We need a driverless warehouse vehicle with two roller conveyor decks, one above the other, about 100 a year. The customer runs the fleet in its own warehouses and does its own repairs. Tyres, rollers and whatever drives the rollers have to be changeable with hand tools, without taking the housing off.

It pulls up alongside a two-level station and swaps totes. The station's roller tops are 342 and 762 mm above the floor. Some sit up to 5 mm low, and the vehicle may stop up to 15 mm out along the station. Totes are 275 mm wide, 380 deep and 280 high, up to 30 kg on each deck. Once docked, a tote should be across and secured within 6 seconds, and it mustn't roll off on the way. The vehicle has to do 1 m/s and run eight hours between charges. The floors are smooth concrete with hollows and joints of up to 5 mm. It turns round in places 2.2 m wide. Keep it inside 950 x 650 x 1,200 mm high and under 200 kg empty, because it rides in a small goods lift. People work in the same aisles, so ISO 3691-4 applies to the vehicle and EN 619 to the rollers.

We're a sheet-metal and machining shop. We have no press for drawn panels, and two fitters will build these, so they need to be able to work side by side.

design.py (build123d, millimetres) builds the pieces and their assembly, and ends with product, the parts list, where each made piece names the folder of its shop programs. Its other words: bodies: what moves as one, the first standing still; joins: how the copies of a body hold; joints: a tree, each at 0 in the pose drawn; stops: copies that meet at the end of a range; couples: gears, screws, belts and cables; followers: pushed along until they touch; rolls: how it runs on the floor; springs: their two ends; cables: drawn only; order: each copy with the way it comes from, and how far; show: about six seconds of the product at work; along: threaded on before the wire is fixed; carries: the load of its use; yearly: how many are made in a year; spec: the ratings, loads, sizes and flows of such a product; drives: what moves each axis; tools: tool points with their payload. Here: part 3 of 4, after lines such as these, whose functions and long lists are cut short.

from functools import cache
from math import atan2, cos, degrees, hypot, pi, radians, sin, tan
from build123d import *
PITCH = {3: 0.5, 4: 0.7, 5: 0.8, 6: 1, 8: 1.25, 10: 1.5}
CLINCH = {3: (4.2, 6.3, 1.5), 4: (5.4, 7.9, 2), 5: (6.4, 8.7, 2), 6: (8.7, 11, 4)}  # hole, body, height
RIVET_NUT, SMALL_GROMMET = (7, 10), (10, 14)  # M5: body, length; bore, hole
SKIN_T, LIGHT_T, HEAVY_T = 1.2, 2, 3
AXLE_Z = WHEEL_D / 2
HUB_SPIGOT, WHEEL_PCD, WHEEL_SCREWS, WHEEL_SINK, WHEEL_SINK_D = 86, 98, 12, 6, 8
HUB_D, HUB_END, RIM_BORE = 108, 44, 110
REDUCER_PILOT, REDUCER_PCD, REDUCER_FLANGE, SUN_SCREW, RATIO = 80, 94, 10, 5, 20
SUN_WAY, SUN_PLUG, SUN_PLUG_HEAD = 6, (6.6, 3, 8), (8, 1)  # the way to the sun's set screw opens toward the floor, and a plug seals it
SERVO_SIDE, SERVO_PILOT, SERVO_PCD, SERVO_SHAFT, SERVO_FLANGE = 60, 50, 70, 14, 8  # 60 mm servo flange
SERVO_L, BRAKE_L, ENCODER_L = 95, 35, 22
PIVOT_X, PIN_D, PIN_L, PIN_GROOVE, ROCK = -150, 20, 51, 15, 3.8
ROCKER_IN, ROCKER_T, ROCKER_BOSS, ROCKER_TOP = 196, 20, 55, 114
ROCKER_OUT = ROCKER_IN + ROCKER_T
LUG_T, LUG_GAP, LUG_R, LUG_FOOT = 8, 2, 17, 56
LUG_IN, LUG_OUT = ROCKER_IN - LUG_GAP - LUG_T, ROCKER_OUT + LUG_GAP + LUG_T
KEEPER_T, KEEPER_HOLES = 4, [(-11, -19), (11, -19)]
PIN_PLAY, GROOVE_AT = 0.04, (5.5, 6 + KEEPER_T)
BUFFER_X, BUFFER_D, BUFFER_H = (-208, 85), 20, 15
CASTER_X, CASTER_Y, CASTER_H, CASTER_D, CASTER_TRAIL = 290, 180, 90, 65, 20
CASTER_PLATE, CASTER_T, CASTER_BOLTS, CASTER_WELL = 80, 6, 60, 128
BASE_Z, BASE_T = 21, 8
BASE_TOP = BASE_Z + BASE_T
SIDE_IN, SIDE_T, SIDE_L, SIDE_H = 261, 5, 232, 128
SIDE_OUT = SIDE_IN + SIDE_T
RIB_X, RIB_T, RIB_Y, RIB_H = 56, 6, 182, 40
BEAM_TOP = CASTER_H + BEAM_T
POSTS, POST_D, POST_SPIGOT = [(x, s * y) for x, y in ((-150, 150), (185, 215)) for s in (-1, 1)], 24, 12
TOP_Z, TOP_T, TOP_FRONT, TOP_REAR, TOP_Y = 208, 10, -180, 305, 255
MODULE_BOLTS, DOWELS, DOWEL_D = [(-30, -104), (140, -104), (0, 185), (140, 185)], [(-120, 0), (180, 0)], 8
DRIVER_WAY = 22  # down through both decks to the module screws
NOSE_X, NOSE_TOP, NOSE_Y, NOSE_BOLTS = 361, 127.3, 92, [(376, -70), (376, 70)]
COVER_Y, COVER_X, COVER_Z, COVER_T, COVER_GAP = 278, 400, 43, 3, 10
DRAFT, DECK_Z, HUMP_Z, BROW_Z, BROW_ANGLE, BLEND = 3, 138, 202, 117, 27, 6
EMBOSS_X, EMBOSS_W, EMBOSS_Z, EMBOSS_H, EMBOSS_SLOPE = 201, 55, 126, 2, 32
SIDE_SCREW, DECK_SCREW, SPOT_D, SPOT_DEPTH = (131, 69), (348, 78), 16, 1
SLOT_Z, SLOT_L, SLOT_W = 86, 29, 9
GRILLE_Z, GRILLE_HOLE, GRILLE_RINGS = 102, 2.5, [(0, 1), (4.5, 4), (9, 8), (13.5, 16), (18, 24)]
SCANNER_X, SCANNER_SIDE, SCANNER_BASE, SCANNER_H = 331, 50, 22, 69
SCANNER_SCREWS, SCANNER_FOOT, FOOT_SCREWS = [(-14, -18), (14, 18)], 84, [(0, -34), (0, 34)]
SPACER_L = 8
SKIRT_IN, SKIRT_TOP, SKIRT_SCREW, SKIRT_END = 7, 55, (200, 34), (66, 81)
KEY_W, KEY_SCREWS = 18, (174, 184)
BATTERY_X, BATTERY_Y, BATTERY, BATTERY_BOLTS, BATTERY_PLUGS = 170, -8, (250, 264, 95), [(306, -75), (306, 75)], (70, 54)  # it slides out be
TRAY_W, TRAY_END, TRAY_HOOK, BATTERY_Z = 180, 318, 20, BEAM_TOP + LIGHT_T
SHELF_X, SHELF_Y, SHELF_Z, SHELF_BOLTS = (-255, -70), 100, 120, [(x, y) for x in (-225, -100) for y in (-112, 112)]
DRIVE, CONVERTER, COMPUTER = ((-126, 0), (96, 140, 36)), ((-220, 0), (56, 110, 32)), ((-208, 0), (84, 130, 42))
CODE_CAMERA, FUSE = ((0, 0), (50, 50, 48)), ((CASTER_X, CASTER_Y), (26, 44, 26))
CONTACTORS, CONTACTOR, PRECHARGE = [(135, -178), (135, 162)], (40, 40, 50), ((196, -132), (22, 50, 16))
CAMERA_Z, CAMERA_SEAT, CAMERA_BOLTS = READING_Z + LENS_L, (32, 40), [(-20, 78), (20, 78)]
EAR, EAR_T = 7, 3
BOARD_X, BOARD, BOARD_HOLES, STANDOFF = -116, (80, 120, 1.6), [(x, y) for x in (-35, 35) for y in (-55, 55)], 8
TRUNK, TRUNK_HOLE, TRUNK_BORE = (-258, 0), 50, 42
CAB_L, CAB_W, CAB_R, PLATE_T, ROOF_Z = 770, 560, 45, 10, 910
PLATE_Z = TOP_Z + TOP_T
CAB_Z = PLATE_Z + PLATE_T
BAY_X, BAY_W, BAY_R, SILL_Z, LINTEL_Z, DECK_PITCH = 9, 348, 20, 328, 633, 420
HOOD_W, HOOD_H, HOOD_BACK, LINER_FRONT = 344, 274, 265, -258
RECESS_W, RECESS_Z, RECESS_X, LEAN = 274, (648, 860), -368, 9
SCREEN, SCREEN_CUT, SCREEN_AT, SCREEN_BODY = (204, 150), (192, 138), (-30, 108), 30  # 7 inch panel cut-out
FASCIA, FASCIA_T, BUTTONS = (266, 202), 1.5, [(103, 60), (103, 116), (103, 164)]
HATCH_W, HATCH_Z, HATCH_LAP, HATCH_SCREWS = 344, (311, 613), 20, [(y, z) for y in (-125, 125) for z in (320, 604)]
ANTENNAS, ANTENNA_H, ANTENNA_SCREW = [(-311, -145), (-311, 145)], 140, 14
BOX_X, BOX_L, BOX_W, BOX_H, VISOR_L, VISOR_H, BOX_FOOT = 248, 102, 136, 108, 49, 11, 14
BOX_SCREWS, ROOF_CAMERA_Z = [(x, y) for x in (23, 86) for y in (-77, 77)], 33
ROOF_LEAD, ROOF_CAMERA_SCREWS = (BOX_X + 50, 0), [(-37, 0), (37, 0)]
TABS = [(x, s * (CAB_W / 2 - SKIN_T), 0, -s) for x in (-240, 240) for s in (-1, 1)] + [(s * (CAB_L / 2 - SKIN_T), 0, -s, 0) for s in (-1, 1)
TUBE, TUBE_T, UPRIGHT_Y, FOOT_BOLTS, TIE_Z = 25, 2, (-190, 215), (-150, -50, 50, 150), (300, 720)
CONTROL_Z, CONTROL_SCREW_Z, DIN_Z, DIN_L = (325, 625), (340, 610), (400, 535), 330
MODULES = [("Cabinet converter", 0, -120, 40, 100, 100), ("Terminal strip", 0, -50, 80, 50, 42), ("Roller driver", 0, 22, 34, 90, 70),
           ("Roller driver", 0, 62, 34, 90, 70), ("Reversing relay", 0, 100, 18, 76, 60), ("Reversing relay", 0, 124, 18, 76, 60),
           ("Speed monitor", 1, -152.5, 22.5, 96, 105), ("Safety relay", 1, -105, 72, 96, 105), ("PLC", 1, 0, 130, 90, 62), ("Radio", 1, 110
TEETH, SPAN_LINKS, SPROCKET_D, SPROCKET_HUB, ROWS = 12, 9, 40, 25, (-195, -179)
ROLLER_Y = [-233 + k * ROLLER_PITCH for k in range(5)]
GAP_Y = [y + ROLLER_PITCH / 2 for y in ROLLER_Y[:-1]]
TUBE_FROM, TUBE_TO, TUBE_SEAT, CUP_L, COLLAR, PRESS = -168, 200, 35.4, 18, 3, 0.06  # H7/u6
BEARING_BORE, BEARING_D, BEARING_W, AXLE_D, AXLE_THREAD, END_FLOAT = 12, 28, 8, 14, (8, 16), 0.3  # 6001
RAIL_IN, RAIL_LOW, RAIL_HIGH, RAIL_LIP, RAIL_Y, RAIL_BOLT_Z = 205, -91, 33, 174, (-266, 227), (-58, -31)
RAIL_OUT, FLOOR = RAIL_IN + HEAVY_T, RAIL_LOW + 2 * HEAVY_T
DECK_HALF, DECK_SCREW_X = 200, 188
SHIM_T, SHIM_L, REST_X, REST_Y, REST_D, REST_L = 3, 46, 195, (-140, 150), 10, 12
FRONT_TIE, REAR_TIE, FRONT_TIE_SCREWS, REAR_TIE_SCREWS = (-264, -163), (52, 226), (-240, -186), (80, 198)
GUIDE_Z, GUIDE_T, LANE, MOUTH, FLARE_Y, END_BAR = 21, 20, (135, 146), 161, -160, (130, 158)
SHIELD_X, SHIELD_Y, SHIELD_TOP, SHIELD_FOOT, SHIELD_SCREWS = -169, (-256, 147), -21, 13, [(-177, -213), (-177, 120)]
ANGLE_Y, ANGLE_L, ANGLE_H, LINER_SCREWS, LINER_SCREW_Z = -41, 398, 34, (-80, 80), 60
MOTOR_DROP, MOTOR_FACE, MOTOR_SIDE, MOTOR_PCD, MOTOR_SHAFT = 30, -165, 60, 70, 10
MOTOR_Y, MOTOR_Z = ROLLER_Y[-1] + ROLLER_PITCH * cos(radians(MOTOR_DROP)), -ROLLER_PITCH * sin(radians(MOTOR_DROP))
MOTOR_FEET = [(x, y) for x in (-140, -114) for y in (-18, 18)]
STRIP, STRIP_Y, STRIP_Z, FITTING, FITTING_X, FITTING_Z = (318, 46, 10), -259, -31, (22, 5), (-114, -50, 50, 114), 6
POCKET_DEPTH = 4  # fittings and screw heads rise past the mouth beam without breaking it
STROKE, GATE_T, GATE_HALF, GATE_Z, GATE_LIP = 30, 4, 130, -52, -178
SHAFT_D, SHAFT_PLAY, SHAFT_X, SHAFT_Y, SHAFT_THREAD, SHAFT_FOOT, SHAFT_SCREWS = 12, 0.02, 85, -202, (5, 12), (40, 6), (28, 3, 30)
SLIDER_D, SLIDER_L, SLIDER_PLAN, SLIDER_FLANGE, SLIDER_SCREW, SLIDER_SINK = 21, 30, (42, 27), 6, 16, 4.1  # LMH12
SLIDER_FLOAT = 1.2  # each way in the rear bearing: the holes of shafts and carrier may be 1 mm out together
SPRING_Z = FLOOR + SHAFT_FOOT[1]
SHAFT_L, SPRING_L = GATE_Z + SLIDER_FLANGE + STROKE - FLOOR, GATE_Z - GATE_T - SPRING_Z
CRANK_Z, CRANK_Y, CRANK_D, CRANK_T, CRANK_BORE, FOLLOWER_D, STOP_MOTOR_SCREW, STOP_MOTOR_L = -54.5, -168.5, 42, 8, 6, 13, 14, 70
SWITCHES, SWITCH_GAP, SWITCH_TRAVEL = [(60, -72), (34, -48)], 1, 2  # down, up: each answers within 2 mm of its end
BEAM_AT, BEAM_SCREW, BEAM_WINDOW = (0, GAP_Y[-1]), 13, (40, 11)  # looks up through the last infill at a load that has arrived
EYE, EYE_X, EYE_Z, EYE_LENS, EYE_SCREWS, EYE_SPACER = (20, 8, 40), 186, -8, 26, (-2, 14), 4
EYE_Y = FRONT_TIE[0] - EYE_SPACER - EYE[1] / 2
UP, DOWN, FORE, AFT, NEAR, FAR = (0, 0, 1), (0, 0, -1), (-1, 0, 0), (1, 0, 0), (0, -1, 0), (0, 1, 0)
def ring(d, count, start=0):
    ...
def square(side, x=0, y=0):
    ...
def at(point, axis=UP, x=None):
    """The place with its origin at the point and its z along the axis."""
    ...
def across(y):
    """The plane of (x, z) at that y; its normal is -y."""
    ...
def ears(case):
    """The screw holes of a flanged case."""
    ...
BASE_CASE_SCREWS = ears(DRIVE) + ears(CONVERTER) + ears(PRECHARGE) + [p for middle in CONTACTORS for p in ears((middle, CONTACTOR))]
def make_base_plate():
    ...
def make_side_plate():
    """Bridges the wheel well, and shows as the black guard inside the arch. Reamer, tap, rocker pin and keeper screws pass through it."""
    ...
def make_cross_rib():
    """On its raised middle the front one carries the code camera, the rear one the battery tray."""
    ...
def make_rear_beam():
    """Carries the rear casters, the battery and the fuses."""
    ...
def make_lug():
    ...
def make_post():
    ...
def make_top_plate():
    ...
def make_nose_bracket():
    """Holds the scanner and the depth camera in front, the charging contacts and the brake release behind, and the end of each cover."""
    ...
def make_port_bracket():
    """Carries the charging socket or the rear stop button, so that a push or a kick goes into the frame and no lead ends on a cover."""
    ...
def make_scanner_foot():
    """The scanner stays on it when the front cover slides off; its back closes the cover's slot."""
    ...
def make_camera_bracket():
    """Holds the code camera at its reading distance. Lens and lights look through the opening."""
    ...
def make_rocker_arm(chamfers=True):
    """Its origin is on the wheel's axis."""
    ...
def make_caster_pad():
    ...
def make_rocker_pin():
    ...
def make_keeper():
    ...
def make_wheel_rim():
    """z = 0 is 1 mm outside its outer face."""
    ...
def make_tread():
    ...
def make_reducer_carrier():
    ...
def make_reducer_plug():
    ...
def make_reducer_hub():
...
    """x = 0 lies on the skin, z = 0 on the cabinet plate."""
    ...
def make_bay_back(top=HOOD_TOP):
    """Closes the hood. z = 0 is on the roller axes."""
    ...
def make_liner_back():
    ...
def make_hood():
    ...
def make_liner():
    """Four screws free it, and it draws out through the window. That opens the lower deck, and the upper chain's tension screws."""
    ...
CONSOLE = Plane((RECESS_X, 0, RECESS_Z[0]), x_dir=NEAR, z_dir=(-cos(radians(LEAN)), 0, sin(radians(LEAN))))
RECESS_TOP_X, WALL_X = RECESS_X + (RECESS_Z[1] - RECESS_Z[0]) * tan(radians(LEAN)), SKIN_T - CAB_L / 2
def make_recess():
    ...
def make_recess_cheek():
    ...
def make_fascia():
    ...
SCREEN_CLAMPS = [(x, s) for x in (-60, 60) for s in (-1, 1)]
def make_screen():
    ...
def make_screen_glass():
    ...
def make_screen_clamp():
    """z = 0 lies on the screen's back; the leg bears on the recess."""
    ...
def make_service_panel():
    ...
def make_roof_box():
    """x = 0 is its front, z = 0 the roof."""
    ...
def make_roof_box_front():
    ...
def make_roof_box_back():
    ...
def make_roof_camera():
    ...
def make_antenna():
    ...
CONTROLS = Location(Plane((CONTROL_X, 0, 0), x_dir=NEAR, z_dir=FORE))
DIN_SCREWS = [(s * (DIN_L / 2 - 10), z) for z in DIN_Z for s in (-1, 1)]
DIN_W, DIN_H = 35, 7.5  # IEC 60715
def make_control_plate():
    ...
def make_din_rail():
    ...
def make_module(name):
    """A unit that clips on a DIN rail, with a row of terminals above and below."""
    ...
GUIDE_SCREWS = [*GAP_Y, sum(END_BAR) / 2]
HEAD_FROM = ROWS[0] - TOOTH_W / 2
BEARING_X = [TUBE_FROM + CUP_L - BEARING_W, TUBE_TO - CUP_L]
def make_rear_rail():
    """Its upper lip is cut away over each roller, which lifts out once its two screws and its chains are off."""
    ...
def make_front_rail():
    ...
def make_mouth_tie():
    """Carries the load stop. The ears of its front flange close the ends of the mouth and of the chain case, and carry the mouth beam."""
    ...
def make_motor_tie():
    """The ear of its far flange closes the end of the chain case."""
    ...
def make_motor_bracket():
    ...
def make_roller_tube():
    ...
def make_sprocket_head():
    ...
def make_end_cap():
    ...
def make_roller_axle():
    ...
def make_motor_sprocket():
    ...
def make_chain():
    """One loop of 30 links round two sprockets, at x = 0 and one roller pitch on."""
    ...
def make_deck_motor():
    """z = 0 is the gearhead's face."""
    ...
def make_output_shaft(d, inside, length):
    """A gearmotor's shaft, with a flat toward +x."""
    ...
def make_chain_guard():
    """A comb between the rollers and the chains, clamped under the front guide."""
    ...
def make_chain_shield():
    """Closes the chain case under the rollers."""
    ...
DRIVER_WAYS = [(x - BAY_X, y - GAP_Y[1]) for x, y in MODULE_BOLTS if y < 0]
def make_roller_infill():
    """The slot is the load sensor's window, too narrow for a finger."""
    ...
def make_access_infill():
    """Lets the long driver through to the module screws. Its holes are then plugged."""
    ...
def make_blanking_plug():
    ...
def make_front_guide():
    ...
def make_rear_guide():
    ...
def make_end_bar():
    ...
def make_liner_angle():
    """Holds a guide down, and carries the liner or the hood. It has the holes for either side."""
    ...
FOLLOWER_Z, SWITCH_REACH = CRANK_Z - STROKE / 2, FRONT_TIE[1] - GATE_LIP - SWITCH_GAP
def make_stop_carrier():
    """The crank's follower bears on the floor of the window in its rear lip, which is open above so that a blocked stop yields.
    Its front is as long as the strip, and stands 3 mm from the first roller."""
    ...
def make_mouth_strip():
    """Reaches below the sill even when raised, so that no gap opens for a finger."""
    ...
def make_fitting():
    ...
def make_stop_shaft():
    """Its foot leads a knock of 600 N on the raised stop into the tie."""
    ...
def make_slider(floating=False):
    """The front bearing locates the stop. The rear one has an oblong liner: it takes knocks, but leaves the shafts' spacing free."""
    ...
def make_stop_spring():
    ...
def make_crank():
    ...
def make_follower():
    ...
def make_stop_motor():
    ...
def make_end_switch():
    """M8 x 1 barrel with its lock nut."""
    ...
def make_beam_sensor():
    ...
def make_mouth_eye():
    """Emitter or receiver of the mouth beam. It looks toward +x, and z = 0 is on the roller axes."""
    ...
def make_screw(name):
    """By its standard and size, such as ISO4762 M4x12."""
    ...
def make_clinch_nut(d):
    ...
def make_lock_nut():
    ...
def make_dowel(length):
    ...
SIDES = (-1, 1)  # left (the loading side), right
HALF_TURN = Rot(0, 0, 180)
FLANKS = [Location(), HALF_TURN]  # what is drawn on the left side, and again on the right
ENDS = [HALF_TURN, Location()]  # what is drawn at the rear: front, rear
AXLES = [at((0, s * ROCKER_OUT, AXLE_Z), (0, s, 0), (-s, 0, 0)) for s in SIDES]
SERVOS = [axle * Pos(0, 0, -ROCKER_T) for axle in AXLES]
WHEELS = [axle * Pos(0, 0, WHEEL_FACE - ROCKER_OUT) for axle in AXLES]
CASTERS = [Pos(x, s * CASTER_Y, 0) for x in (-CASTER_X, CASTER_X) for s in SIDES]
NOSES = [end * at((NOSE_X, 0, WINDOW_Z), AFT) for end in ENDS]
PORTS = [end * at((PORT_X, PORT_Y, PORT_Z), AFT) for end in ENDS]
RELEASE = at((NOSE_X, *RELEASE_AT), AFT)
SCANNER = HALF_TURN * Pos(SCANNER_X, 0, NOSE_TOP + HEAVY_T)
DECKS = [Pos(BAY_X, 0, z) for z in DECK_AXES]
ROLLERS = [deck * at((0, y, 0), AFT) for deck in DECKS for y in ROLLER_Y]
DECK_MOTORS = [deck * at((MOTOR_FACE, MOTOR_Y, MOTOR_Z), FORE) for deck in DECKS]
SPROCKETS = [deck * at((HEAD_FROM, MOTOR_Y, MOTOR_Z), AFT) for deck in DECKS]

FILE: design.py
STOP_MOTORS = [deck * at((0, FRONT_TIE[1], CRANK_Z), NEAR) for deck in DECKS]
CRANKS = [deck * at((0, CRANK_Y, CRANK_Z), NEAR, UP) for deck in DECKS]
STOP_SHAFTS = [deck * Pos(s * SHAFT_X, SHAFT_Y, 0) for deck in DECKS for s in SIDES]
RESTS = [at((BAY_X + s * FRAME_IN[s], y, REST_Z), (-s, 0, 0)) for s in SIDES for y in UPRIGHT_Y]
EYES = [deck * Pos(s * EYE_X, EYE_Y, 0) * turn for deck in DECKS for s, turn in zip(SIDES, FLANKS)]
EYE_SEATS = [deck * at((s * EYE_X, FRONT_TIE[0], z), FAR) for deck in DECKS for s in SIDES for z in EYE_SCREWS]
FITTINGS = [deck * at((x, STRIP_Y - STRIP[2] + POCKET_DEPTH, FITTING_Z), NEAR) for deck in DECKS for x in FITTING_X]
FACE = CONSOLE.location * Pos(0, 0, FASCIA_T)
STOP_BUTTONS = [PORTS[1], FACE * Pos(*BUTTONS[0])]
CLAMPS = [FACE * Pos(SCREEN_AT[0] + x, SCREEN_AT[1] + s * (SCREEN_CUT[1] / 2 - 8), -SCREEN_BODY) * Rot(0, 0, 90 - 90 * s) for x, s in SCREEN_CLAMPS]
ROOF_CAMERA = at((BOX_X + BOX_L, 0, ROOF_Z + ROOF_CAMERA_Z), AFT)
FLIP = Rot(180, 0, 0)


def chain_place(k):
    """Loop k joins roller k to the next, or the last one to the motor."""
    last = k == len(ROLLER_Y) - 1
    return at((ROWS[k % 2], ROLLER_Y[k], 0), AFT) * Rot(0, 0, -MOTOR_DROP * last)


def module_places(name):
    return [CONTROLS * Pos(-y, DIN_Z[rail], LIGHT_T) for kind, rail, y, *_ in MODULES if kind == name]


def spread(points, z, places=(Location(),), turn=Location()):
    """A place at each (x, y) and that height, in each of the frames."""
    return [place * Pos(x, y, z) * turn for place in places for x, y in points]


# Screws in tapped holes, and all set screws, go in with medium thread locker.
SCREWS = {  # name: (standard part, places)
    "Key screw": ("ISO7380 M3x6", [f * at((0, LIGHT_T - SIDE_IN, z), FAR) for f in FLANKS for z in KEY_SCREWS]),
    "Link screw": ("ISO7380 M3x10", [f * at((s * 24 - EMBOSS_X, -SIDE_OUT, SLOT_Z), NEAR) for f in FLANKS for s in SIDES]),
    "Speaker screw": ("ISO7380 M3x10", [at((s * 24 - EMBOSS_X, SIDE_OUT, GRILLE_Z), FAR) for s in SIDES]),
    "Front caster screw": ("ISO4762 M8x16", spread(square(CASTER_BOLTS), CASTER_H - CASTER_T, CASTERS[:2], FLIP)),
    "Rear caster screw": ("ISO4762 M8x25", spread(square(CASTER_BOLTS), CASTER_H - CASTER_T, CASTERS[2:], FLIP)),
    "Reducer screw": ("ISO4762 M6x30", spread(ring(REDUCER_PCD, 6), 0, SERVOS, FLIP)),
    "Servo screw": ("ISO4762 M5x16", spread(ring(SERVO_PCD, 4, 45), -SERVO_FLANGE, SERVOS, FLIP)),
    "Sun set screw": ("ISO4026 M5x6", [a * at((0, -SERVO_SHAFT / 2 - 6, SUN_SCREW), NEAR) for a in AXLES]),
    "Keeper screw": ("ISO4762 M5x12", [at((PIVOT_X + x, s * (LUG_OUT + KEEPER_T), AXLE_Z + z), (0, s, 0)) for s in SIDES for x, z in KEEPER_HOLES]),
    "Wheel screw": ("ISO4762 M4x20", spread(ring(WHEEL_PCD, WHEEL_SCREWS), -WHEEL_SINK, WHEELS)),
    "Case screw": ("ISO4762 M4x10", spread(BASE_CASE_SCREWS, BASE_TOP + EAR_T)),
    "Short case screw": ("ISO4762 M4x8", spread(ears(FUSE), BEAM_TOP + EAR_T) + spread(ears(COMPUTER), SHELF_Z + EAR_T)),
    "Camera screw": ("ISO4762 M4x10", spread(ears(CODE_CAMERA), CAMERA_Z + EAR_T)),
    "Camera bracket screw": ("ISO4762 M5x12", [at((-RIB_X - RIB_T, y, z), FORE) for y, z in CAMERA_BOLTS]),
    "Rest screw": ("ISO4762 M4x8", spread(REST_SCREWS, CAB_Z)),
    "Rest sleeve screw": ("ISO7380 M5x20", spread([(0, 0)], REST_L, RESTS)),
    "Shelf screw": ("ISO4762 M5x10", spread(SHELF_BOLTS, BASE_TOP + LIGHT_T)),
    "Board screw": ("ISO7380 M3x6", spread([(BOARD_X + x, y) for x, y in BOARD_HOLES], SHELF_Z - LIGHT_T + STANDOFF + BOARD[2])),
    "Battery screw": ("ISO4762 M6x12", spread(BATTERY_BOLTS, BATTERY_Z + EAR_T)),
    "Scanner screw": ("ISO4762 M3x8", spread(SCANNER_SCREWS, -HEAVY_T, [SCANNER], FLIP)),
    "Scanner foot screw": ("ISO4762 M3x6", spread(FOOT_SCREWS, 0, [SCANNER])),
    "Nose unit screw": ("ISO4762 M4x8", spread([(-30, 0), (30, 0)], -HEAVY_T, NOSES, FLIP)),
    "Nose screw": ("ISO4762 M5x10", spread(NOSE_BOLTS, BASE_TOP + HEAVY_T, ENDS)),
    "Skirt screw": ("ISO7380 M5x12", [e * at((SKIRT_SCREW[0], s * (COVER_Y - SKIRT_IN + LIGHT_T), SKIRT_SCREW[1]), (0, s, 0)) for e in ENDS for s in SIDES]),
    "Cover side screw": ("ISO7380 M5x16", [e * at((SIDE_SCREW[0], s * SPOT_Y, SIDE_SCREW[1]), (0, s, 0)) for e in ENDS for s in SIDES]),
    "Cover deck screw": ("ISO7380 M5x16", spread(DECK_SCREWS, DECK_Z - SPOT_DEPTH, ENDS)),
    "Post screw": ("ISO10642 M10x30", spread(POSTS, PLATE_Z)),
    "Module screw": ("ISO4762 M10x20", spread(MODULE_BOLTS, CAB_Z)),
    "Frame screw": ("ISO4762 M8x12", spread(FRAME_BOLTS, CAB_Z + TUBE_T + 1.6)),
    "Rail screw": ("ISO4762 M6x12", [d * at((s * (FRAME_IN[s] + TUBE_T), y, z), (s, 0, 0)) for d in DECKS for s in SIDES for y in UPRIGHT_Y for z in RAIL_BOLT_Z]),
    "Axle screw": ("ISO4017 M8x16", [d * at((s * RAIL_OUT, y, 0), (s, 0, 0)) for d in DECKS for s in SIDES for y in ROLLER_Y]),  # a spanner reaches them over the rail
    "Tie screw": ("ISO7380 M5x10", spread([(s * DECK_SCREW_X, y) for s in SIDES for y in FRONT_TIE_SCREWS + REAR_TIE_SCREWS], RAIL_LOW, DECKS, FLIP)),
    "Shield screw": ("ISO7380 M3x6", spread(SHIELD_SCREWS, FLOOR + SKIN_T, DECKS)),
    "Bracket screw": ("ISO7380 M5x10", spread([(x, MOTOR_Y + y) for x, y in MOTOR_FEET], FLOOR - HEAVY_T, DECKS, FLIP)),
    "Gearmotor screw": ("ISO7380 M5x10", spread(ring(MOTOR_PCD, 4, 45), HEAVY_T, DECK_MOTORS)),
    "Sprocket set screw": ("ISO4026 M5x8", [p * at((MOTOR_SHAFT / 2 + 7.5, 0, 15), AFT) for p in SPROCKETS]),
    "Guide screw": ("ISO7380 M5x16", spread([(s * DECK_SCREW_X, y) for s in SIDES for y in GUIDE_SCREWS], GUIDE_Z + GUIDE_T + LIGHT_T, DECKS)),
    "Liner screw": ("ISO7380 M4x6", [d * at((s * (HOOD_W / 2 - SKIN_T), ANGLE_Y + y, LINER_SCREW_Z), (-s, 0, 0)) for d in DECKS for s in SIDES for y in LINER_SCREWS]),
    "Shaft foot screw": ("ISO7380 M5x8", spread(ring(*SHAFT_SCREWS), FLOOR - HEAVY_T, STOP_SHAFTS, FLIP)),
    "Shaft top screw": ("ISO7380 M5x10", spread([(0, 0)], FLOOR + SHAFT_L + 1.2, STOP_SHAFTS)),
    "Slider screw": ("ISO4762 M4x6", spread([(-SLIDER_SCREW, 0), (SLIDER_SCREW, 0)], GATE_Z + SLIDER_FLANGE - SLIDER_SINK, STOP_SHAFTS)),
    "Fitting screw": ("ISO7380 M4x12", spread([(0, 0)], LIGHT_T, FITTINGS)),
    "Stop motor screw": ("ISO7380 M3x8", spread([(-STOP_MOTOR_SCREW, 0), (STOP_MOTOR_SCREW, 0)], HEAVY_T, STOP_MOTORS)),
    "Crank set screw": ("ISO4026 M4x12", [p * at((CRANK_BORE / 2 + 11.5, 0, CRANK_T / 2), AFT) for p in CRANKS]),
    "Beam screw": ("ISO7380 M3x6", spread([(BEAM_AT[0] + s * BEAM_SCREW, BEAM_AT[1]) for s in SIDES], FLOOR + 3, DECKS)),
    "Mouth beam screw": ("ISO7380 M3x12", spread([(0, 0)], HEAVY_T, EYE_SEATS)),
    "Control plate screw": ("ISO7380 M5x10", spread([(-y, z) for y in UPRIGHT_Y for z in CONTROL_SCREW_Z], LIGHT_T, [CONTROLS])),
    "DIN screw": ("ISO7380 M4x6", spread(DIN_SCREWS, LIGHT_T + 1, [CONTROLS])),
    "Skin screw": ("ISO7380 M5x16", spread(TAB_SCREWS, PLATE_Z, turn=FLIP)),
    "Clamp screw": ("ISO4762 M4x8", spread([(0, 0)], -LIGHT_T, CLAMPS, FLIP)),
    "Panel screw": ("ISO7380 M4x6", [at((-CAB_L / 2 - SKIN_T, y, z), FORE) for y, z in HATCH_SCREWS]),
    "Antenna screw": ("ISO7380 M3x12", spread(ANTENNA_SCREWS, ROOF_Z + 8)),
    "Roof box screw": ("ISO7380 M3x6", spread(ROOF_BOX_SCREWS, ROOF_Z + SKIN_T)),
    "Roof camera screw": ("ISO4762 M3x20", spread(ROOF_CAMERA_SCREWS, 16, [ROOF_CAMERA])),
}
# Sheet that is thinner than its screw has clinch nuts.
NUTS = {  # name: (thread, places)
    "Nose nut": (5, spread(DECK_SCREWS, NOSE_TOP - HEAVY_T, ENDS, FLIP)),
    "Shelf nut": (4, spread(ears(COMPUTER), SHELF_Z - LIGHT_T, turn=FLIP)),
    "Code camera nut": (4, spread(ears(CODE_CAMERA), CAMERA_Z - HEAVY_T, turn=FLIP)),
    "Camera bracket nut": (5, [at((HEAVY_T - RIB_X, y, z), AFT) for y, z in CAMERA_BOLTS]),
    "Rail nut": (6, [d * at((s * RAIL_IN, y, z), (-s, 0, 0)) for d in DECKS for s in SIDES for y in UPRIGHT_Y for z in RAIL_BOLT_Z]),
    "Guide nut": (5, spread([(s * DECK_SCREW_X, y) for s in SIDES for y in GUIDE_SCREWS], RAIL_HIGH - HEAVY_T, DECKS, FLIP)),
    "Tie nut": (5, spread([(s * DECK_SCREW_X, y) for y in FRONT_TIE_SCREWS + REAR_TIE_SCREWS for s in SIDES], FLOOR, DECKS)),
    "Bracket nut": (5, spread([(x, MOTOR_Y + y) for x, y in MOTOR_FEET], FLOOR + HEAVY_T, DECKS)),
    "Liner nut": (4, [d * at((s * (HOOD_W / 2 + LIGHT_T), ANGLE_Y + y, LINER_SCREW_Z), (s, 0, 0)) for d in DECKS for s in SIDES for y in LINER_SCREWS]),
    "DIN nut": (4, spread(DIN_SCREWS, 0, [CONTROLS], FLIP)),
    "Tab nut": (5, spread(TAB_SCREWS, CAB_Z + HEAVY_T)),
    "Panel nut": (4, [at((WALL_X, y, z), AFT) for y, z in HATCH_SCREWS]),
    "Roof nut": (3, spread(ANTENNA_SCREWS + ROOF_BOX_SCREWS, ROOF_Z - SKIN_T, turn=FLIP)),
    "Camera nut": (3, spread(ROOF_CAMERA_SCREWS, -LIGHT_T, [ROOF_CAMERA], FLIP)),
}


def many(piece, places):
    return [place * piece for place in places]


def screws(name):
    return many(make_screw(SCREWS[name][0]), SCREWS[name][1])


def nuts(name):
    return many(make_clinch_nut(NUTS[name][0]), NUTS[name][1])


if __name__ == "__main__":
    assembly = Compound(children=[
        Pos(0, 0, BASE_Z) * make_base_plate(),  # Base plate-1
        *many(make_side_plate(), [f * across(-SIDE_IN).location for f in FLANKS]),  # Side plate
        *many(make_cross_rib(), [e * at((RIB_X, 0, BASE_TOP), AFT) for e in ENDS]),  # Cross rib
        Location() * make_rear_beam(),  # Rear beam-1
        *many(make_lug(), [at((PIVOT_X, s * y, AXLE_Z), (0, s, 0), (-s, 0, 0)) for s in SIDES for y in (LUG_IN, ROCKER_OUT + LUG_GAP)]),  # Lug
        *many(make_post(), spread(POSTS, BASE_TOP)),  # Post
        *many(make_port_bracket(), ENDS),  # Port bracket
        *many(make_cover_key(), FLANKS),  # Cover key
        *many(make_buffer(), spread([(x, s * (ROCKER_IN + ROCKER_T / 2)) for s in SIDES for x in BUFFER_X], BASE_TOP)),  # Buffer
        *many(make_rocker_arm(), [at((0, y, AXLE_Z), NEAR) for y in (-ROCKER_IN, ROCKER_OUT)]),  # Rocker arm
        *many(make_caster_pad(), spread([(0, 0)], CASTER_H, CASTERS[:2])),  # Caster pad
        *many(make_bush(), [at((PIVOT_X, s * y, AXLE_Z), (0, s * way, 0)) for s in SIDES for y, way in ((ROCKER_IN, -1), (ROCKER_OUT, 1))]),  # Bush
        *many(make_rocker_pin(), [at((PIVOT_X, s * (LUG_OUT + GROOVE_AT[1]), AXLE_Z), (0, -s, 0)) for s in SIDES]),  # Rocker pin
        *many(make_keeper(), [at((PIVOT_X, s * LUG_OUT, AXLE_Z), (0, s, 0), (-s, 0, 0)) for s in SIDES]),  # Keeper
        *many(make_caster_plate(), CASTERS),  # Caster plate
        *many(make_caster_fork(), CASTERS),  # Caster fork
        *many(make_caster_wheel(), [c * at((CASTER_TRAIL, 0, CASTER_D / 2), FAR) for c in CASTERS]),  # Caster wheel
        *many(make_reducer_carrier(), AXLES),  # Reducer carrier
        *many(make_reducer_hub(), AXLES),  # Reducer hub
        *many(make_reducer_sun(), AXLES),  # Reducer sun
        *many(make_reducer_plug(), [a * at((0, -HUB_D / 2, SUN_SCREW), NEAR) for a in AXLES]),  # Reducer plug
        *many(make_sleeve(70, 77, 10), [a * Pos(0, 0, z) for a in AXLES for z in (19, 30)]),  # Hub bearing inner
        *many(make_sleeve(77.1, 90, 10), [a * Pos(0, 0, z) for a in AXLES for z in (19, 30)]),  # Hub bearing outer
        *many(make_sleeve(70.05, 90, 6), [a * Pos(0, 0, 12) for a in AXLES]),  # Hub seal
        *many(make_motor_housing(), SERVOS),  # Motor housing
        *many(make_sleeve(28, 46, 58), [m * Pos(0, 0, -78) for m in SERVOS]),  # Motor stator
        *many(make_motor_rotor(), SERVOS),  # Motor rotor
        *many(make_sleeve(SERVO_SHAFT + 0.04, 32, 9), [m * Pos(0, 0, z) for m in SERVOS for z in (-92, -14)]),  # Motor bearing
        *many(make_motor_brake(), [m * Pos(0, 0, -SERVO_L) for m in SERVOS]),  # Motor brake
        *many(make_motor_encoder(), [m * Pos(0, 0, -SERVO_L - BRAKE_L) for m in SERVOS]),  # Motor encoder
        *many(make_wheel_rim(), WHEELS),  # Wheel rim
        *many(make_tread(), WHEELS),  # Tread
        *many(make_optical_link(), [f * at((-EMBOSS_X, -SIDE_IN, SLOT_Z), NEAR) for f in FLANKS]),  # Optical link
        at((-EMBOSS_X, SIDE_IN, GRILLE_Z), FAR) * make_speaker(),  # Speaker-1
        Location() * make_battery_tray(),  # Battery tray-1
        Pos(BATTERY_X, BATTERY_Y, BATTERY_Z) * make_battery(),  # Battery-1
        Pos(*DRIVE[0], BASE_TOP) * make_servo_drive(),  # Servo drive-1
        Pos(*CONVERTER[0], BASE_TOP) * make_converter(),  # Chassis converter-1
        Location() * make_camera_bracket(),  # Camera bracket-1
        Pos(*CODE_CAMERA[0], CAMERA_Z) * make_code_camera(),  # Code camera-1
        Pos(*FUSE[0], BEAM_TOP) * make_fuse_holder(),  # Main fuse-1
        *many(make_contactor(), spread(CONTACTORS, BASE_TOP)),  # Contactor
        Pos(*PRECHARGE[0], BASE_TOP) * make_precharge_resistor(),  # Precharge resistor-1
        Location() * make_shelf(),  # Shelf-1
        Pos(*COMPUTER[0], SHELF_Z) * make_computer(),  # Computer-1
        *many(make_sleeve(3, CLINCH[3][0], STANDOFF), spread([(BOARD_X + x, y) for x, y in BOARD_HOLES], SHELF_Z - LIGHT_T)),  # Standoff
        Pos(BOARD_X, 0, SHELF_Z - LIGHT_T + STANDOFF) * make_io_board(),  # IO board-1
        *many(make_nose_bracket(), ENDS),  # Nose bracket
        SCANNER * Pos(0, 0, -HEAVY_T) * make_scanner_foot(),  # Scanner foot-1
        SCANNER * make_scanner_base(),  # Scanner base-1
        SCANNER * make_scanner_head(),  # Scanner head-1
        NOSES[0] * make_depth_camera(),  # Depth camera-1
        NOSES[1] * make_charge_block(),  # Charge block-1
        *many(make_charge_contact(), spread([(x, 0) for x in CONTACTS], 29, NOSES[1:])),  # Charge contact
        *many(make_bumper(), ENDS),  # Bumper edge
        *many(make_sleeve(5.3, 9, COVER_Y - SKIRT_IN - SIDE_OUT), [e * at((SKIRT_SCREW[0], s * SIDE_OUT, SKIRT_SCREW[1]), (0, s, 0)) for e in ENDS for s in SIDES]),  # Skirt spacer
        *many(make_skirt(), ENDS),  # Skirt
        *many(make_sleeve(5.3, 14, SPACER_L), [e * p for e in ENDS for s in SIDES for p in (at((SIDE_SCREW[0], s * SIDE_OUT, SIDE_SCREW[1]), (0, s, 0)), Pos(DECK_SCREW[0], s * DECK_SCREW[1], NOSE_TOP))]),  # Cover pad
        ENDS[0] * make_front_cover(),  # Front cover-1
        ENDS[1] * make_rear_cover(),  # Rear cover-1
        ENDS[0] * make_port_panel(),  # Port panel-1
        ENDS[1] * make_stop_panel(),  # Stop panel-1
        ENDS[1] * make_breaker_well(),  # Breaker well-1
        *many(make_plain_panel(), ENDS),  # Plain panel
        *many(make_port_lens(), ENDS),  # Port lens
        *many(make_plain_lens(), ENDS),  # Plain lens
        *many(make_lamp(), [e * lamp_seat(s) for e in ENDS for s in (1, -1)]),  # Lamp
        HALF_TURN * Pos(SCANNER_X, 0, DECK_Z) * make_scanner_plate(),  # Scanner plate-1
        PORTS[0] * make_socket(),  # Charging socket-1
        PORTS[0] * make_socket_cap(),  # Socket cap-1
        *many(make_stop_button(), STOP_BUTTONS),  # Stop button
        *many(make_mushroom(), STOP_BUTTONS),  # Stop mushroom
        RELEASE * make_push_button(),  # Brake release-1
        FACE * Pos(*BUTTONS[1]) * make_push_button(),  # Start button-1
        FACE * Pos(*BUTTONS[2]) * make_push_button(),  # Reset button-1
        *many(make_sleeve(22, 28, 6), [p * Pos(0, 0, -9) for p in PORTS] + spread(BUTTONS, -SKIN_T - 6, [CONSOLE.location]) + [RELEASE * Pos(0, 0, -9)]),  # Ring nut
        Pos(0, 0, TOP_Z) * make_top_plate(),  # Top plate-1
        *many(make_dowel(20), spread(DOWELS, TOP_Z)),  # Dowel
        Pos(0, 0, PLATE_Z) * make_cabinet_plate(),  # Cabinet plate-1
        Pos(*TRUNK, CAB_Z) * make_grommet(TRUNK_BORE, TRUNK_HOLE, PLATE_T),  # Grommet-1
        Pos(*ROOF_LEAD, ROOF_Z) * make_grommet(*SMALL_GROMMET, 4),  # Small grommet-1
        *many(make_ladder_rail(), [at((x + s * out, LADDER_Y + LADDER_L / 2, z - TUBE / 2), NEAR) for x, s in zip(LADDER_X, SIDES) for out, z in ((0, UPRIGHT_Z), (TUBE, UPRIGHT_Z + UPRIGHT_L))]),  # Ladder rail
        *many(make_upright(), [Pos(x, y, UPRIGHT_Z) * turn for x, turn in zip(LADDER_X, FLANKS) for y in UPRIGHT_Y]),  # Upright
        *many(make_sleeve(5, *RIVET_NUT), [at((CONTROL_X, y, z), AFT) for y in UPRIGHT_Y for z in CONTROL_SCREW_Z] + [r * FLIP for r in RESTS]),  # Rivet nut
        *many(make_cross_tube(), [at((CONTROL_X, UPRIGHT_Y[1] + TUBE, z), AFT) for z in TIE_Z]),  # Cross tube
        *many(make_sleeve(8.4, 16, 1.6), spread(FRAME_BOLTS, CAB_Z + TUBE_T)),  # Frame washer
        *many(make_sleeve(5.3, REST_D, REST_L), RESTS),  # Rest sleeve
        *many(make_deck_shim(), [d * at((-FRAME_IN[-1], y, 0), AFT) for d in DECKS for y in UPRIGHT_Y]),  # Deck shim
        *many(make_front_rail(), DECKS),  # Front rail
        *many(make_rear_rail(), DECKS),  # Rear rail
        *many(make_mouth_tie(), DECKS),  # Mouth tie
        *many(make_motor_tie(), DECKS),  # Motor tie
        *many(make_roller_axle(), [r * Pos(0, 0, -RAIL_IN) for r in ROLLERS]),  # Roller axle
        *many(make_sleeve(BEARING_BORE, 17.1, BEARING_W), [r * Pos(0, 0, x) for r in ROLLERS for x in BEARING_X]),  # Roller bearing inner
        *many(make_sleeve(17.2, BEARING_D, BEARING_W), [r * Pos(0, 0, x) for r in ROLLERS for x in BEARING_X]),  # Roller bearing outer
        *many(make_roller_tube(), [r * Pos(0, 0, TUBE_FROM) for r in ROLLERS]),  # Roller tube
        *many(make_sprocket_head(), [r * Pos(0, 0, HEAD_FROM) for r in ROLLERS]),  # Sprocket head
        *many(make_end_cap(), [r * Pos(0, 0, TUBE_TO + COLLAR) * FLIP for r in ROLLERS]),  # End cap
        *many(make_chain(), [d * chain_place(k) for d in DECKS for k in range(len(ROLLER_Y))]),  # Chain
        *many(make_motor_bracket(), [d * Pos(0, MOTOR_Y, 0) for d in DECKS]),  # Motor bracket
        *many(make_deck_motor(), DECK_MOTORS),  # Deck motor
        *many(make_output_shaft(MOTOR_SHAFT, 19.9, MOTOR_FACE - HEAD_FROM), DECK_MOTORS),  # Deck motor shaft

        *many(make_motor_sprocket(), SPROCKETS),  # Motor sprocket
        *many(make_chain_guard(), DECKS),  # Chain guard
        *many(make_chain_shield(), DECKS),  # Chain shield
        *many(make_roller_infill(), spread([(0, y) for y in GAP_Y if y != GAP_Y[1]], 0, DECKS)),  # Roller infill
        *many(make_access_infill(), spread([(0, GAP_Y[1])], 0, DECKS)),  # Access infill
        *many(make_blanking_plug(), spread([(x, GAP_Y[1] + y) for x, y in DRIVER_WAYS], SKIN_T, DECKS)),  # Blanking plug
        *many(make_front_guide(), DECKS),  # Front guide
        *many(make_rear_guide(), DECKS),  # Rear guide
        *many(make_end_bar(), DECKS),  # End bar
        *many(make_liner_angle(), [d * Pos(0, ANGLE_Y, 0) * e for d in DECKS for e in ENDS]),  # Liner angle
        *many(make_stop_shaft(), spread([(0, 0)], FLOOR, STOP_SHAFTS)),  # Stop shaft
        *many(make_stop_spring(), spread([(0, 0)], SPRING_Z, STOP_SHAFTS)),  # Stop spring
        *many(make_slider(), spread([(0, 0)], GATE_Z, STOP_SHAFTS[0::2])),  # Linear bearing
        *many(make_slider(floating=True), spread([(0, 0)], GATE_Z, STOP_SHAFTS[1::2])),  # Floating bearing
        *many(make_sleeve(5.3, 15, 1.2), spread([(0, 0)], FLOOR + SHAFT_L, STOP_SHAFTS)),  # Stop washer
        *many(make_stop_carrier(), DECKS),  # Stop carrier
        *many(make_mouth_strip(), [d * at((0, STRIP_Y, STRIP_Z), NEAR) for d in DECKS]),  # Mouth strip
        *many(make_fitting(), FITTINGS),  # Mouth fitting
        *many(make_stop_motor(), STOP_MOTORS),  # Stop motor
        *many(make_output_shaft(CRANK_BORE, 9.9, FRONT_TIE[1] - CRANK_Y + CRANK_T), [m * Rot(0, 0, 90) for m in STOP_MOTORS]),  # Stop motor shaft
        *many(make_crank(), CRANKS),  # Crank
        *many(make_follower(), [c * Pos(-STROKE / 2, 0, CRANK_T) for c in CRANKS]),  # Cam follower
        *many(make_end_switch(), [d * at((x, FRONT_TIE[1], z), NEAR) for d in DECKS for x, z in SWITCHES]),  # End switch
        *many(make_beam_sensor(), spread([BEAM_AT], FLOOR, DECKS)),  # Beam sensor
        *many(make_mouth_eye(), EYES[0::2]),  # Mouth receiver
        *many(make_mouth_eye(), EYES[1::2]),  # Mouth emitter
        *many(make_sleeve(3.2, 6, EYE_SPACER), spread([(0, 0)], -EYE_SPACER, EYE_SEATS)),  # Mouth beam spacer
        DECKS[0] * make_liner(),  # Liner-1
        DECKS[1] * make_hood(),  # Hood-1
        DECKS[0] * make_liner_back(),  # Liner back-1
        DECKS[1] * make_bay_back(),  # Bay back-1
        CONTROLS * make_control_plate(),  # Control plate-1
        *many(make_din_rail(), spread([(0, z) for z in DIN_Z], LIGHT_T, [CONTROLS])),  # DIN rail
        *many(make_module("Cabinet converter"), module_places("Cabinet converter")),  # Cabinet converter
        *many(make_module("Terminal strip"), module_places("Terminal strip")),  # Terminal strip
        *many(make_module("Roller driver"), module_places("Roller driver")),  # Roller driver
        *many(make_module("Reversing relay"), module_places("Reversing relay")),  # Reversing relay
        *many(make_module("Speed monitor"), module_places("Speed monitor")),  # Speed monitor
        *many(make_module("Safety relay"), module_places("Safety relay")),  # Safety relay
        *many(make_module("PLC"), module_places("PLC")),  # PLC
        *many(make_module("Radio"), module_places("Radio")),  # Radio
        Location() * make_skin(),  # Skin-1
        Pos(0, 0, ROOF_Z - SKIN_T) * make_roof(),  # Roof-1
        *many(make_skin_tab(), [at((x, y, CAB_Z), UP, (dx, dy, 0)) for x, y, dx, dy in TABS]),  # Skin tab
        Location() * make_recess(),  # Recess-1
        *many(make_recess_cheek(), [across(y).location for y in (-RECESS_W / 2, RECESS_W / 2 + SKIN_T)]),  # Recess cheek
        CONSOLE.location * make_fascia(),  # Fascia-1
        FACE * Pos(*SCREEN_AT) * make_screen(),  # Screen-1
        FACE * Pos(*SCREEN_AT) * make_screen_glass(),  # Screen glass-1
        *many(make_screen_clamp(), CLAMPS),  # Screen clamp
        at((-CAB_L / 2, 0, 0), FORE, NEAR) * make_service_panel(),  # Service panel-1
        *many(make_antenna(), spread(ANTENNAS, ROOF_Z)),  # Antenna
        Pos(BOX_X, 0, ROOF_Z) * make_roof_box(),  # Roof box-1
        at((BOX_X, 0, ROOF_Z), AFT) * make_roof_box_front(),  # Roof box front-1
        at((BOX_X + BOX_L - LIGHT_T, 0, ROOF_Z), AFT) * make_roof_box_back(),  # Roof box back-1
        ROOF_CAMERA * make_roof_camera(),  # Roof camera-1
        *many(make_lock_nut(), spread(square(CASTER_BOLTS), BEAM_TOP, CASTERS[2:])),  # Caster nut
        *nuts("Nose nut"),  # Nose nut
        *nuts("Shelf nut"),  # Shelf nut
        *nuts("Code camera nut"),  # Code camera nut
        *nuts("Camera bracket nut"),  # Camera bracket nut
        *nuts("Rail nut"),  # Rail nut
        *nuts("Guide nut"),  # Guide nut
        *nuts("Tie nut"),  # Tie nut
        *nuts("Bracket nut"),  # Bracket nut
        *nuts("Liner nut"),  # Liner nut
        *nuts("DIN nut"),  # DIN nut
        *nuts("Tab nut"),  # Tab nut
        *nuts("Panel nut"),  # Panel nut
        *nuts("Roof nut"),  # Roof nut
        *nuts("Camera nut"),  # Camera nut
        *screws("Key screw"),  # Key screw
        *screws("Link screw"),  # Link screw
        *screws("Speaker screw"),  # Speaker screw
        *screws("Front caster screw"),  # Front caster screw
        *screws("Rear caster screw"),  # Rear caster screw
        *screws("Reducer screw"),  # Reducer screw
        *screws("Servo screw"),  # Servo screw
        *screws("Sun set screw"),  # Sun set screw
        *screws("Keeper screw"),  # Keeper screw
        *screws("Wheel screw"),  # Wheel screw
        *screws("Case screw"),  # Case screw
        *screws("Short case screw"),  # Short case screw
        *screws("Camera screw"),  # Camera screw
        *screws("Camera bracket screw"),  # Camera bracket screw
        *screws("Rest screw"),  # Rest screw
        *screws("Rest sleeve screw"),  # Rest sleeve screw
        *screws("Shelf screw"),  # Shelf screw
        *screws("Board screw"),  # Board screw
        *screws("Battery screw"),  # Battery screw
        *screws("Scanner screw"),  # Scanner screw
        *screws("Scanner foot screw"),  # Scanner foot screw
        *screws("Nose unit screw"),  # Nose unit screw
        *screws("Nose screw"),  # Nose screw
        *screws("Skirt screw"),  # Skirt screw
        *screws("Cover side screw"),  # Cover side screw
        *screws("Cover deck screw"),  # Cover deck screw
        *screws("Post screw"),  # Post screw
        *screws("Module screw"),  # Module screw
        *screws("Frame screw"),  # Frame screw
        *screws("Rail screw"),  # Rail screw
        *screws("Axle screw"),  # Axle screw
        *screws("Tie screw"),  # Tie screw
        *screws("Shield screw"),  # Shield screw
        *screws("Bracket screw"),  # Bracket screw
        *screws("Gearmotor screw"),  # Gearmotor screw
        *screws("Sprocket set screw"),  # Sprocket set screw
        *screws("Guide screw"),  # Guide screw
        *screws("Liner screw"),  # Liner screw
        *screws("Shaft foot screw"),  # Shaft foot screw
        *screws("Shaft top screw"),  # Shaft top screw
        *screws("Slider screw"),  # Slider screw
        *screws("Fitting screw"),  # Fitting screw
        *screws("Stop motor screw"),  # Stop motor screw
        *screws("Crank set screw"),  # Crank set screw
        *screws("Beam screw"),  # Beam screw
        *screws("Mouth beam screw"),  # Mouth beam screw
        *screws("Control plate screw"),  # Control plate screw
        *screws("DIN screw"),  # DIN screw
        *screws("Skin screw"),  # Skin screw
        *screws("Clamp screw"),  # Clamp screw
        *screws("Panel screw"),  # Panel screw
        *screws("Antenna screw"),  # Antenna screw
        *screws("Roof box screw"),  # Roof box screw
        *screws("Roof camera screw"),  # Roof camera screw
    ])


# ================================================================ product
def names(piece, first=1, count=1):
    return [f"{piece}-{k}" for k in range(first, first + count)]


def share(piece, k, each=1):
    """The copies of a piece that belong to side, end, deck or roller k."""
    return names(piece, k * each + 1, each)


def one(piece, k=0):
    return f"{piece}-{k + 1}"


def made(folder, material, finish):
    return {"folder": folder, "material": material, "finish": finish}


def bought(name, finish, grams=None, material=None, threads=None):
    more = {"grams": grams, "material": material, "threads": threads}
    return {"bought": name, "finish": finish, **{k: v for k, v in more.items() if v}}


def thread(d, z0, z1, points=((0, 0),), male=False, pitch=None):
    return [{"male": male, "d": d, "pitch": pitch or PITCH[d], "from": [x, y, z0], "to": [x, y, z1]} for x, y in points]


S235, DC01, DX51, ALU, FREE = "mild steel S235", "steel DC01", "galvanised steel DX51D", "aluminium 6061-T6", "free-cutting steel 11SMnPb30"
GREY, BLACK, WHITE, ZINC = "#485367 paint", "#16181c paint", "#f1f2f6 paint", "zinc steel"
GREEN, DARK, PALE = "#12904e plastic", "#15171b plastic", "#c9ccd0 plastic"
REDUCER = "planetary wheel reducer 20:1, 1.5 kN radial, with two 61814 bearings and a lip seal"
SERVO = "servo motor 48 V 400 W 1.27 N m 3000 rpm, 60 mm flange, with 24 V brake and 17-bit encoder with safety sine/cosine tracks"
CASTER = "twin-wheel swivel castor 65 mm, polyurethane, 150 kg"
GEARMOTOR = "geared brushless motor 24 V 60 W 30:1, 100 rpm, with Hall sensors"
STOP_MOTOR = "geared DC motor 37 mm 24 V 8 W, 30 rpm, 1.5 N m, with power-off brake"
SCANNER_NAME, SCREEN_NAME = "laser scanner 270 degrees 24 V 4 W, Ethernet, two protective-field outputs and inputs for three field sets", "touch screen 7 inch 24 V 5 W"
CHARGER, STOP_BUTTON = "charging contact block 60 V 30 A", "emergency stop button 22 mm, latching, twist to release, two NC contacts 24 V 3 A"
BARREL = thread(22, 0, -14, male=True, pitch=1)
EYE_THREADS = [{"male": False, "d": 3, "pitch": PITCH[3], "from": [0, -EYE[1] / 2, z], "to": [0, EYE[1] / 2, z]} for z in EYE_SCREWS]

PIECES = {
    "Base plate": made("base_plate", S235, BLACK), "Side plate": made("side_plate", S235, BLACK), "Cross rib": made("cross_rib", S235, BLACK),
    "Rear beam": made("rear_beam", S235, BLACK), "Lug": made("lug", S235, BLACK), "Post": made("post", S235, BLACK),
    "Cover key": made("cover_key", DX51, ZINC), "Rocker arm": made("rocker_arm", S235, ZINC), "Caster pad": made("caster_pad", S235, ZINC),
    "Rocker pin": made("rocker_pin", "steel C45", "steel"), "Keeper": made("keeper", S235, ZINC),
    "Wheel rim": made("wheel_rim", ALU, "#2a2e36 paint"), "Tread": made("tread", "TPU", "#d9691e plastic"),
    "Battery tray": made("battery_tray", S235, BLACK), "Shelf": made("shelf", DX51, ZINC), "IO board": made("io_board", "FR4", "green plastic"),
    "Nose bracket": made("nose_bracket", DX51, ZINC), "Scanner foot": made("scanner_foot", DX51, WHITE), "Skirt": made("skirt", DX51, ZINC),
    "Port bracket": made("port_bracket", S235, BLACK), "Camera bracket": made("camera_bracket", DX51, ZINC), "Deck shim": made("deck_shim", DX51, ZINC),
    "Front cover": made("front_cover", "ABS", WHITE), "Rear cover": made("rear_cover", "ABS", WHITE), "Scanner plate": made("scanner_plate", "ABS", WHITE),
    "Port panel": made("port_panel", "PA12", "#0d1626 paint"), "Plain panel": made("plain_panel", "PA12", "#0d1626 paint"),
    "Stop panel": made("stop_panel", "PA12", "#0d1626 paint"), "Breaker well": made("breaker_well", "PA12", WHITE),
    "Port lens": made("port_lens", "PA12", "#fff4f4 plastic"), "Plain lens": made("plain_lens", "PA12", "#fff4f4 plastic"),
    "Top plate": made("top_plate", ALU, BLACK), "Cabinet plate": made("cabinet_plate", ALU, BLACK),
    "Ladder rail": made("ladder_rail", S235, BLACK), "Upright": made("upright", S235, BLACK), "Cross tube": made("cross_tube", S235, BLACK),
    "Front rail": made("front_rail", S235, BLACK), "Rear rail": made("rear_rail", S235, BLACK), "Mouth tie": made("mouth_tie", S235, BLACK),
    "Motor tie": made("motor_tie", S235, BLACK), "Motor bracket": made("motor_bracket", S235, BLACK), "Liner angle": made("liner_angle", DC01, BLACK),
    "Chain guard": made("chain_guard", DC01, BLACK), "Chain shield": made("chain_shield", DC01, BLACK), "Roller axle": made("roller_axle", FREE, "steel"),
    "Roller infill": made("roller_infill", DC01, BLACK), "Access infill": made("access_infill", DC01, BLACK),
    "Roller tube": made("roller_tube", "stainless steel 304", "chrome"),  # mirror polished, not plated
    "Sprocket head": made("sprocket_head", "steel C45", "blackened steel"), "End cap": made("end_cap", FREE, "blackened steel"),
    "Front guide": made("front_guide", "HDPE", GREEN), "Rear guide": made("rear_guide", "HDPE", GREEN),  # UHMW polyethylene
    "End bar": made("end_bar", "HDPE", GREEN), "Mouth strip": made("mouth_strip", "HDPE", GREEN),  # UHMW polyethylene
    "Mouth fitting": made("mouth_fitting", "stainless steel 304", "stainless steel"), "Stop carrier": made("stop_carrier", S235, BLACK),
    "Stop shaft": made("stop_shaft", "steel C45", "steel"), "Stop spring": made("stop_spring", "spring steel", "steel"),
    "Crank": made("crank", FREE, "blackened steel"), "Control plate": made("control_plate", DX51, ZINC),
    "Liner": made("liner", DC01, GREY), "Hood": made("hood", DC01, GREY), "Skin": made("skin", DC01, GREY), "Roof": made("roof", DC01, GREY),
    "Bay back": made("bay_back", DC01, GREY), "Liner back": made("liner_back", DC01, GREY),
    "Skin tab": made("skin_tab", S235, GREY), "Recess": made("recess", DC01, GREY), "Recess cheek": made("recess_cheek", DC01, GREY),
    "Fascia": made("fascia", "aluminium 5052-H32", "aluminium"), "Service panel": made("service_panel", DC01, GREY),
    "Roof box": made("roof_box", DC01, GREY), "Roof box front": made("roof_box_front", DC01, GREY), "Roof box back": made("roof_box_back", DC01, GREY),

    "Buffer": bought("rubber buffer 20 x 15 with M6 stud", "black rubber", 12, "rubber", thread(6, 0, -BASE_T, male=True)),
    "Bush": bought("flanged wrapped bronze bush 20 x 23 x 11.5", "bronze", 13, "phosphor bronze"),
    "Caster plate": bought(CASTER, ZINC, 400, "steel"),
    "Caster fork": bought(CASTER, ZINC, 320, "steel"), "Caster wheel": bought(CASTER, "#b5541a plastic", 220),
    "Reducer carrier": bought(REDUCER, "steel", 1800, "steel", thread(6, 0, REDUCER_FLANGE, ring(REDUCER_PCD, 6)) + thread(5, -ROCKER_T, 12 - ROCKER_T, ring(SERVO_PCD, 4, 45))),
    "Reducer hub": bought(REDUCER, "#30343c paint", 1100, "steel", thread(4, HUB_END, HUB_END - 12, ring(WHEEL_PCD, WHEEL_SCREWS))),
    "Reducer sun": bought(REDUCER, "steel", 140, "steel", [{"male": False, "d": 5, "pitch": PITCH[5], "from": [0, -14, SUN_SCREW], "to": [0, -SERVO_SHAFT / 2, SUN_SCREW]}]), "Hub seal": bought(REDUCER, "black rubber", 25),
    "Reducer plug": bought(f"push-in sealing plug {SUN_WAY}, nitrile rubber", "black rubber", 0.4, "rubber"),
    "Hub bearing inner": bought(REDUCER, "steel", 55, "steel"), "Hub bearing outer": bought(REDUCER, "steel", 85, "steel"),
    "Motor housing": bought(SERVO, BLACK, 450, "aluminium"), "Motor stator": bought(SERVO, "copper", 450), "Motor rotor": bought(SERVO, "steel", 350, "steel"),
    "Motor bearing": bought(SERVO, "steel", 30, "steel"), "Motor brake": bought(SERVO, "blackened steel", 450), "Motor encoder": bought(SERVO, DARK, 80),
    "Optical link": bought("optical data link 24 V 1 W", DARK, 60, None, thread(3, 0, -8, [(-24, 0), (24, 0)])),
    "Speaker": bought("signal speaker 24 V 3 W", DARK, 50, None, thread(3, 0, -6, [(-24, 0), (24, 0)])),
    "Battery": bought("LiFePO4 battery pack 48 V 24 Ah with BMS, protection, thermistor, wake input, switched charge ports, lockable 63 A isolating breaker and folding handle", "#27509a paint", 13000),
    "Servo drive": bought("dual servo drive 48 V 2 x 30 A peak, CAN, with quick-stop and torque-limit inputs and two-channel safe torque off", BLACK, 750), "Chassis converter": bought("DC converter 48 V to 24 V 150 W", "aluminium", 350),
    "Code camera": bought("floor code camera with gyro and lights 24 V 3 W, reading distance 100 mm", DARK, 180), "Main fuse": bought("fuse holder with a 40 A and a 15 A 58 V fuse", DARK, 60),
    "Precharge resistor": bought("aluminium-housed resistor 33 ohm 50 W", "aluminium", 45),
    "Contactor": bought("DC contactor 48 V 80 A, 24 V coil with varistor, mirror contact", DARK, 190), "Computer": bought("fanless navigation computer 24 V 20 W", "aluminium", 700),
    "Scanner base": bought(SCANNER_NAME, "#e8e6de plastic", 90, None, thread(3, 0, 8, SCANNER_SCREWS)), "Scanner head": bought(SCANNER_NAME, "#0b0d1c plastic", 70),
    "Depth camera": bought("depth camera 5 V 3 W", DARK, 110, None, thread(4, 0, 8, [(-30, 0), (30, 0)])),
    "Charge block": bought(CHARGER, DARK, 130, None, thread(4, 0, 8, [(-30, 0), (30, 0)])), "Charge contact": bought(CHARGER, "brass", 10),
    "Bumper edge": bought("safety bumper edge 20 x 16, two-wire, 8k2", "#232326 rubber", 260, "rubber EPDM"),
    "Skirt spacer": bought("spacer sleeve 5.3 x 9 x 5", ZINC, 2, "steel"), "Cover pad": bought("self-adhesive rubber spacer 5.3 x 14 x 8", "black rubber", 1, "rubber"),
    "Lamp": bought("LED module 24 V 1 W", "white plastic", 4),
    "Charging socket": bought("charging socket M22 60 V 15 A", "steel", 35, None, BARREL), "Socket cap": bought("tethered rubber cap for an M22 socket", "black rubber", 4, "rubber"),
    "Stop button": bought(STOP_BUTTON, DARK, 48, None, BARREL), "Stop mushroom": bought(STOP_BUTTON, "#d3202c plastic", 12),
    "Brake release": bought("momentary push button 22 mm, one NO and one NC contact 24 V 3 A", "#2b62b0 plastic", 35, None, BARREL),
    "Start button": bought("push button 22 mm green, two contacts 60 V 3 A", "#1e9a6a plastic", 30, None, BARREL), "Reset button": bought("push button 22 mm red 24 V 3 A", "#a82830 plastic", 30, None, BARREL),
    "Ring nut": bought("ring nut M22 x 1", DARK, 3, None, thread(22, 0, 6, pitch=1)),
    "Grommet": bought("push-in rubber grommet 42 x 50", "black rubber", 9, "rubber"),
    "Small grommet": bought("push-in rubber grommet 10 x 14", "black rubber", 1, "rubber"),
    "Rivet nut": bought("blind rivet nut M5, flush head", ZINC, 2, "steel", thread(5, 0, RIVET_NUT[1])),
    "Chain": bought("roller chain 06B-1, 30 links, with oil-filled sintered bushes", "blackened steel", 115, "steel"),
    "Deck motor": bought(GEARMOTOR, "#9a9da2 paint", 1200, None, thread(5, 0, -10, ring(MOTOR_PCD, 4, 45))), "Deck motor shaft": bought(GEARMOTOR, "steel", 35, "steel"),
    "Motor sprocket": bought("sprocket 06B-1, 12 teeth, bore 10", "blackened steel", 80, "steel", [{"male": False, "d": 5, "pitch": PITCH[5], "from": [SPROCKET_HUB / 2, 0, 15], "to": [MOTOR_SHAFT / 2, 0, 15]}]),
    "Linear bearing": bought("flanged linear plain bearing with polymer liner, size LMH12", "aluminium", 30, "aluminium"),
    "Floating bearing": bought(f"flanged linear plain floating bearing with oblong polymer liner, size LMH12, {SLIDER_FLOAT} mm of float each way", "aluminium", 30, "aluminium"),
    "Stop washer": bought("large washer ISO 7093 M5", ZINC, 2, "steel"),
    "Stop motor": bought(STOP_MOTOR, "steel", 200, None, thread(3, 0, -6, [(-STOP_MOTOR_SCREW, 0), (STOP_MOTOR_SCREW, 0)])), "Stop motor shaft": bought(STOP_MOTOR, "steel", 5, "steel"),
    "Cam follower": bought("short-stud cam follower 13 mm, M5 x 7", "steel", 11, "steel", thread(5, 0, -7, male=True)),
    "End switch": bought("inductive proximity switch M8 24 V, 2 mm range", "steel", 18, None, thread(8, SWITCH_REACH, 0, male=True, pitch=1)),
    "Beam sensor": bought("diffuse photoelectric sensor 24 V with background suppression, 4 mm spot", DARK, 20),
    **{f"Mouth {end}": bought(f"through-beam photoelectric {end} 24 V, 3 mm beam", DARK, 12, None, EYE_THREADS) for end in ("receiver", "emitter")},
    "Mouth beam spacer": bought(f"spacer sleeve 3.2 x 6 x {EYE_SPACER}", ZINC, 0.6, "steel"), "Rest sleeve": bought(f"spacer sleeve 5.3 x {REST_D} x {REST_L}", ZINC, 5, "steel"),
    "Blanking plug": bought(f"push-in rubber blanking plug {DRIVER_WAY}", "black rubber", 2, "rubber"),
    "DIN rail": bought(f"DIN rail {DIN_W} x {DIN_H} x {DIN_L}", ZINC, 110, "steel"),
    "Cabinet converter": bought("DIN rail clip-on DC converter 48 V to 24 V 240 W", "aluminium", 650), "Terminal strip": bought("DIN rail clip-on terminal strip with fuses 32 A", PALE, 160),
    "Roller driver": bought("DIN rail clip-on brushless motor driver 24 V 8 A", DARK, 180), "Reversing relay": bought("DIN rail clip-on reversing relay 24 V 3 A", "#2b62b0 plastic", 70),
    "Safety relay": bought("DIN rail clip-on configurable safety relay 24 V 8 A, PL e, with two-channel, 8k2 edge and feedback inputs, tested instant and delayed outputs, and two two-pole brake outputs", "#e8c21a plastic", 480),
    "Speed monitor": bought("DIN rail clip-on safe motion module 24 V 3 W, PL d, two sine/cosine encoder inputs, SS1-r, SLS and SDI", "#e8c21a plastic", 130),
    "PLC": bought("DIN rail clip-on PLC 24 V 5 W with CAN and Ethernet", PALE, 420),
    "Radio": bought("DIN rail clip-on WLAN client and Ethernet switch 24 V 5 W", "#3a4756 paint", 380),
    "Screen": bought(SCREEN_NAME, PALE, 520, None, thread(4, -SCREEN_BODY, 8 - SCREEN_BODY, [(x, s * (SCREEN_CUT[1] / 2 - 8)) for x, s in SCREEN_CLAMPS])),
    "Screen glass": bought(SCREEN_NAME, "#565a6c plastic", 60), "Screen clamp": bought("panel clamp for a touch screen", ZINC, 8, "steel"),
    "Antenna": bought("WLAN rod antenna 2.4 and 5 GHz, flange base", DARK, 55), "Roof camera": bought("docking depth camera 5 V 3 W", DARK, 80),
    "Roller bearing inner": {"bought": "BEARING 6001"}, "Roller bearing outer": {"bought": "BEARING 6001"},
    "Standoff": {"bought": f"STANDOFF M3x{STANDOFF}"}, "Dowel": {"bought": f"ISO2338 {DOWEL_D}x20"}, "Frame washer": {"bought": "ISO7089 M8"},
    "Caster nut": {"bought": "ISO7040 M8"},
    **{name: {"bought": f"CLINCH M{d}"} for name, (d, _) in NUTS.items()},
    **{name: {"bought": size} for name, (size, _) in SCREWS.items()},
}
for name in ("Wheel screw", "Key screw", "Skirt screw"):
    PIECES[name]["finish"] = "blackened steel"
for name in ("Cover side screw", "Cover deck screw", "Panel screw", "Liner screw", "Fitting screw", "Roof box screw", "Skin screw"):
    PIECES[name]["finish"] = ZINC

bodies, joints, couples, followers, springs, stops, drives, joins = {"frame": []}, [], [], [], [], [], [], []


def joint(name, on, copies, point, axis, kind="hinge", **more):
    bodies[name] = copies
    joints.append({"name": name, "type": kind, "on": on, "moves": name, "at": list(point), "axis": list(axis), **more})


def join(how, piece, others):
    joins.extend([piece, other, how] for other in others)


def parts(k, *pieces):
    """The copies of side k; a piece with several copies a side is (name, count)."""
    return [c for p in pieces for c in (share(p, k) if isinstance(p, str) else share(p[0], k, p[1]))]
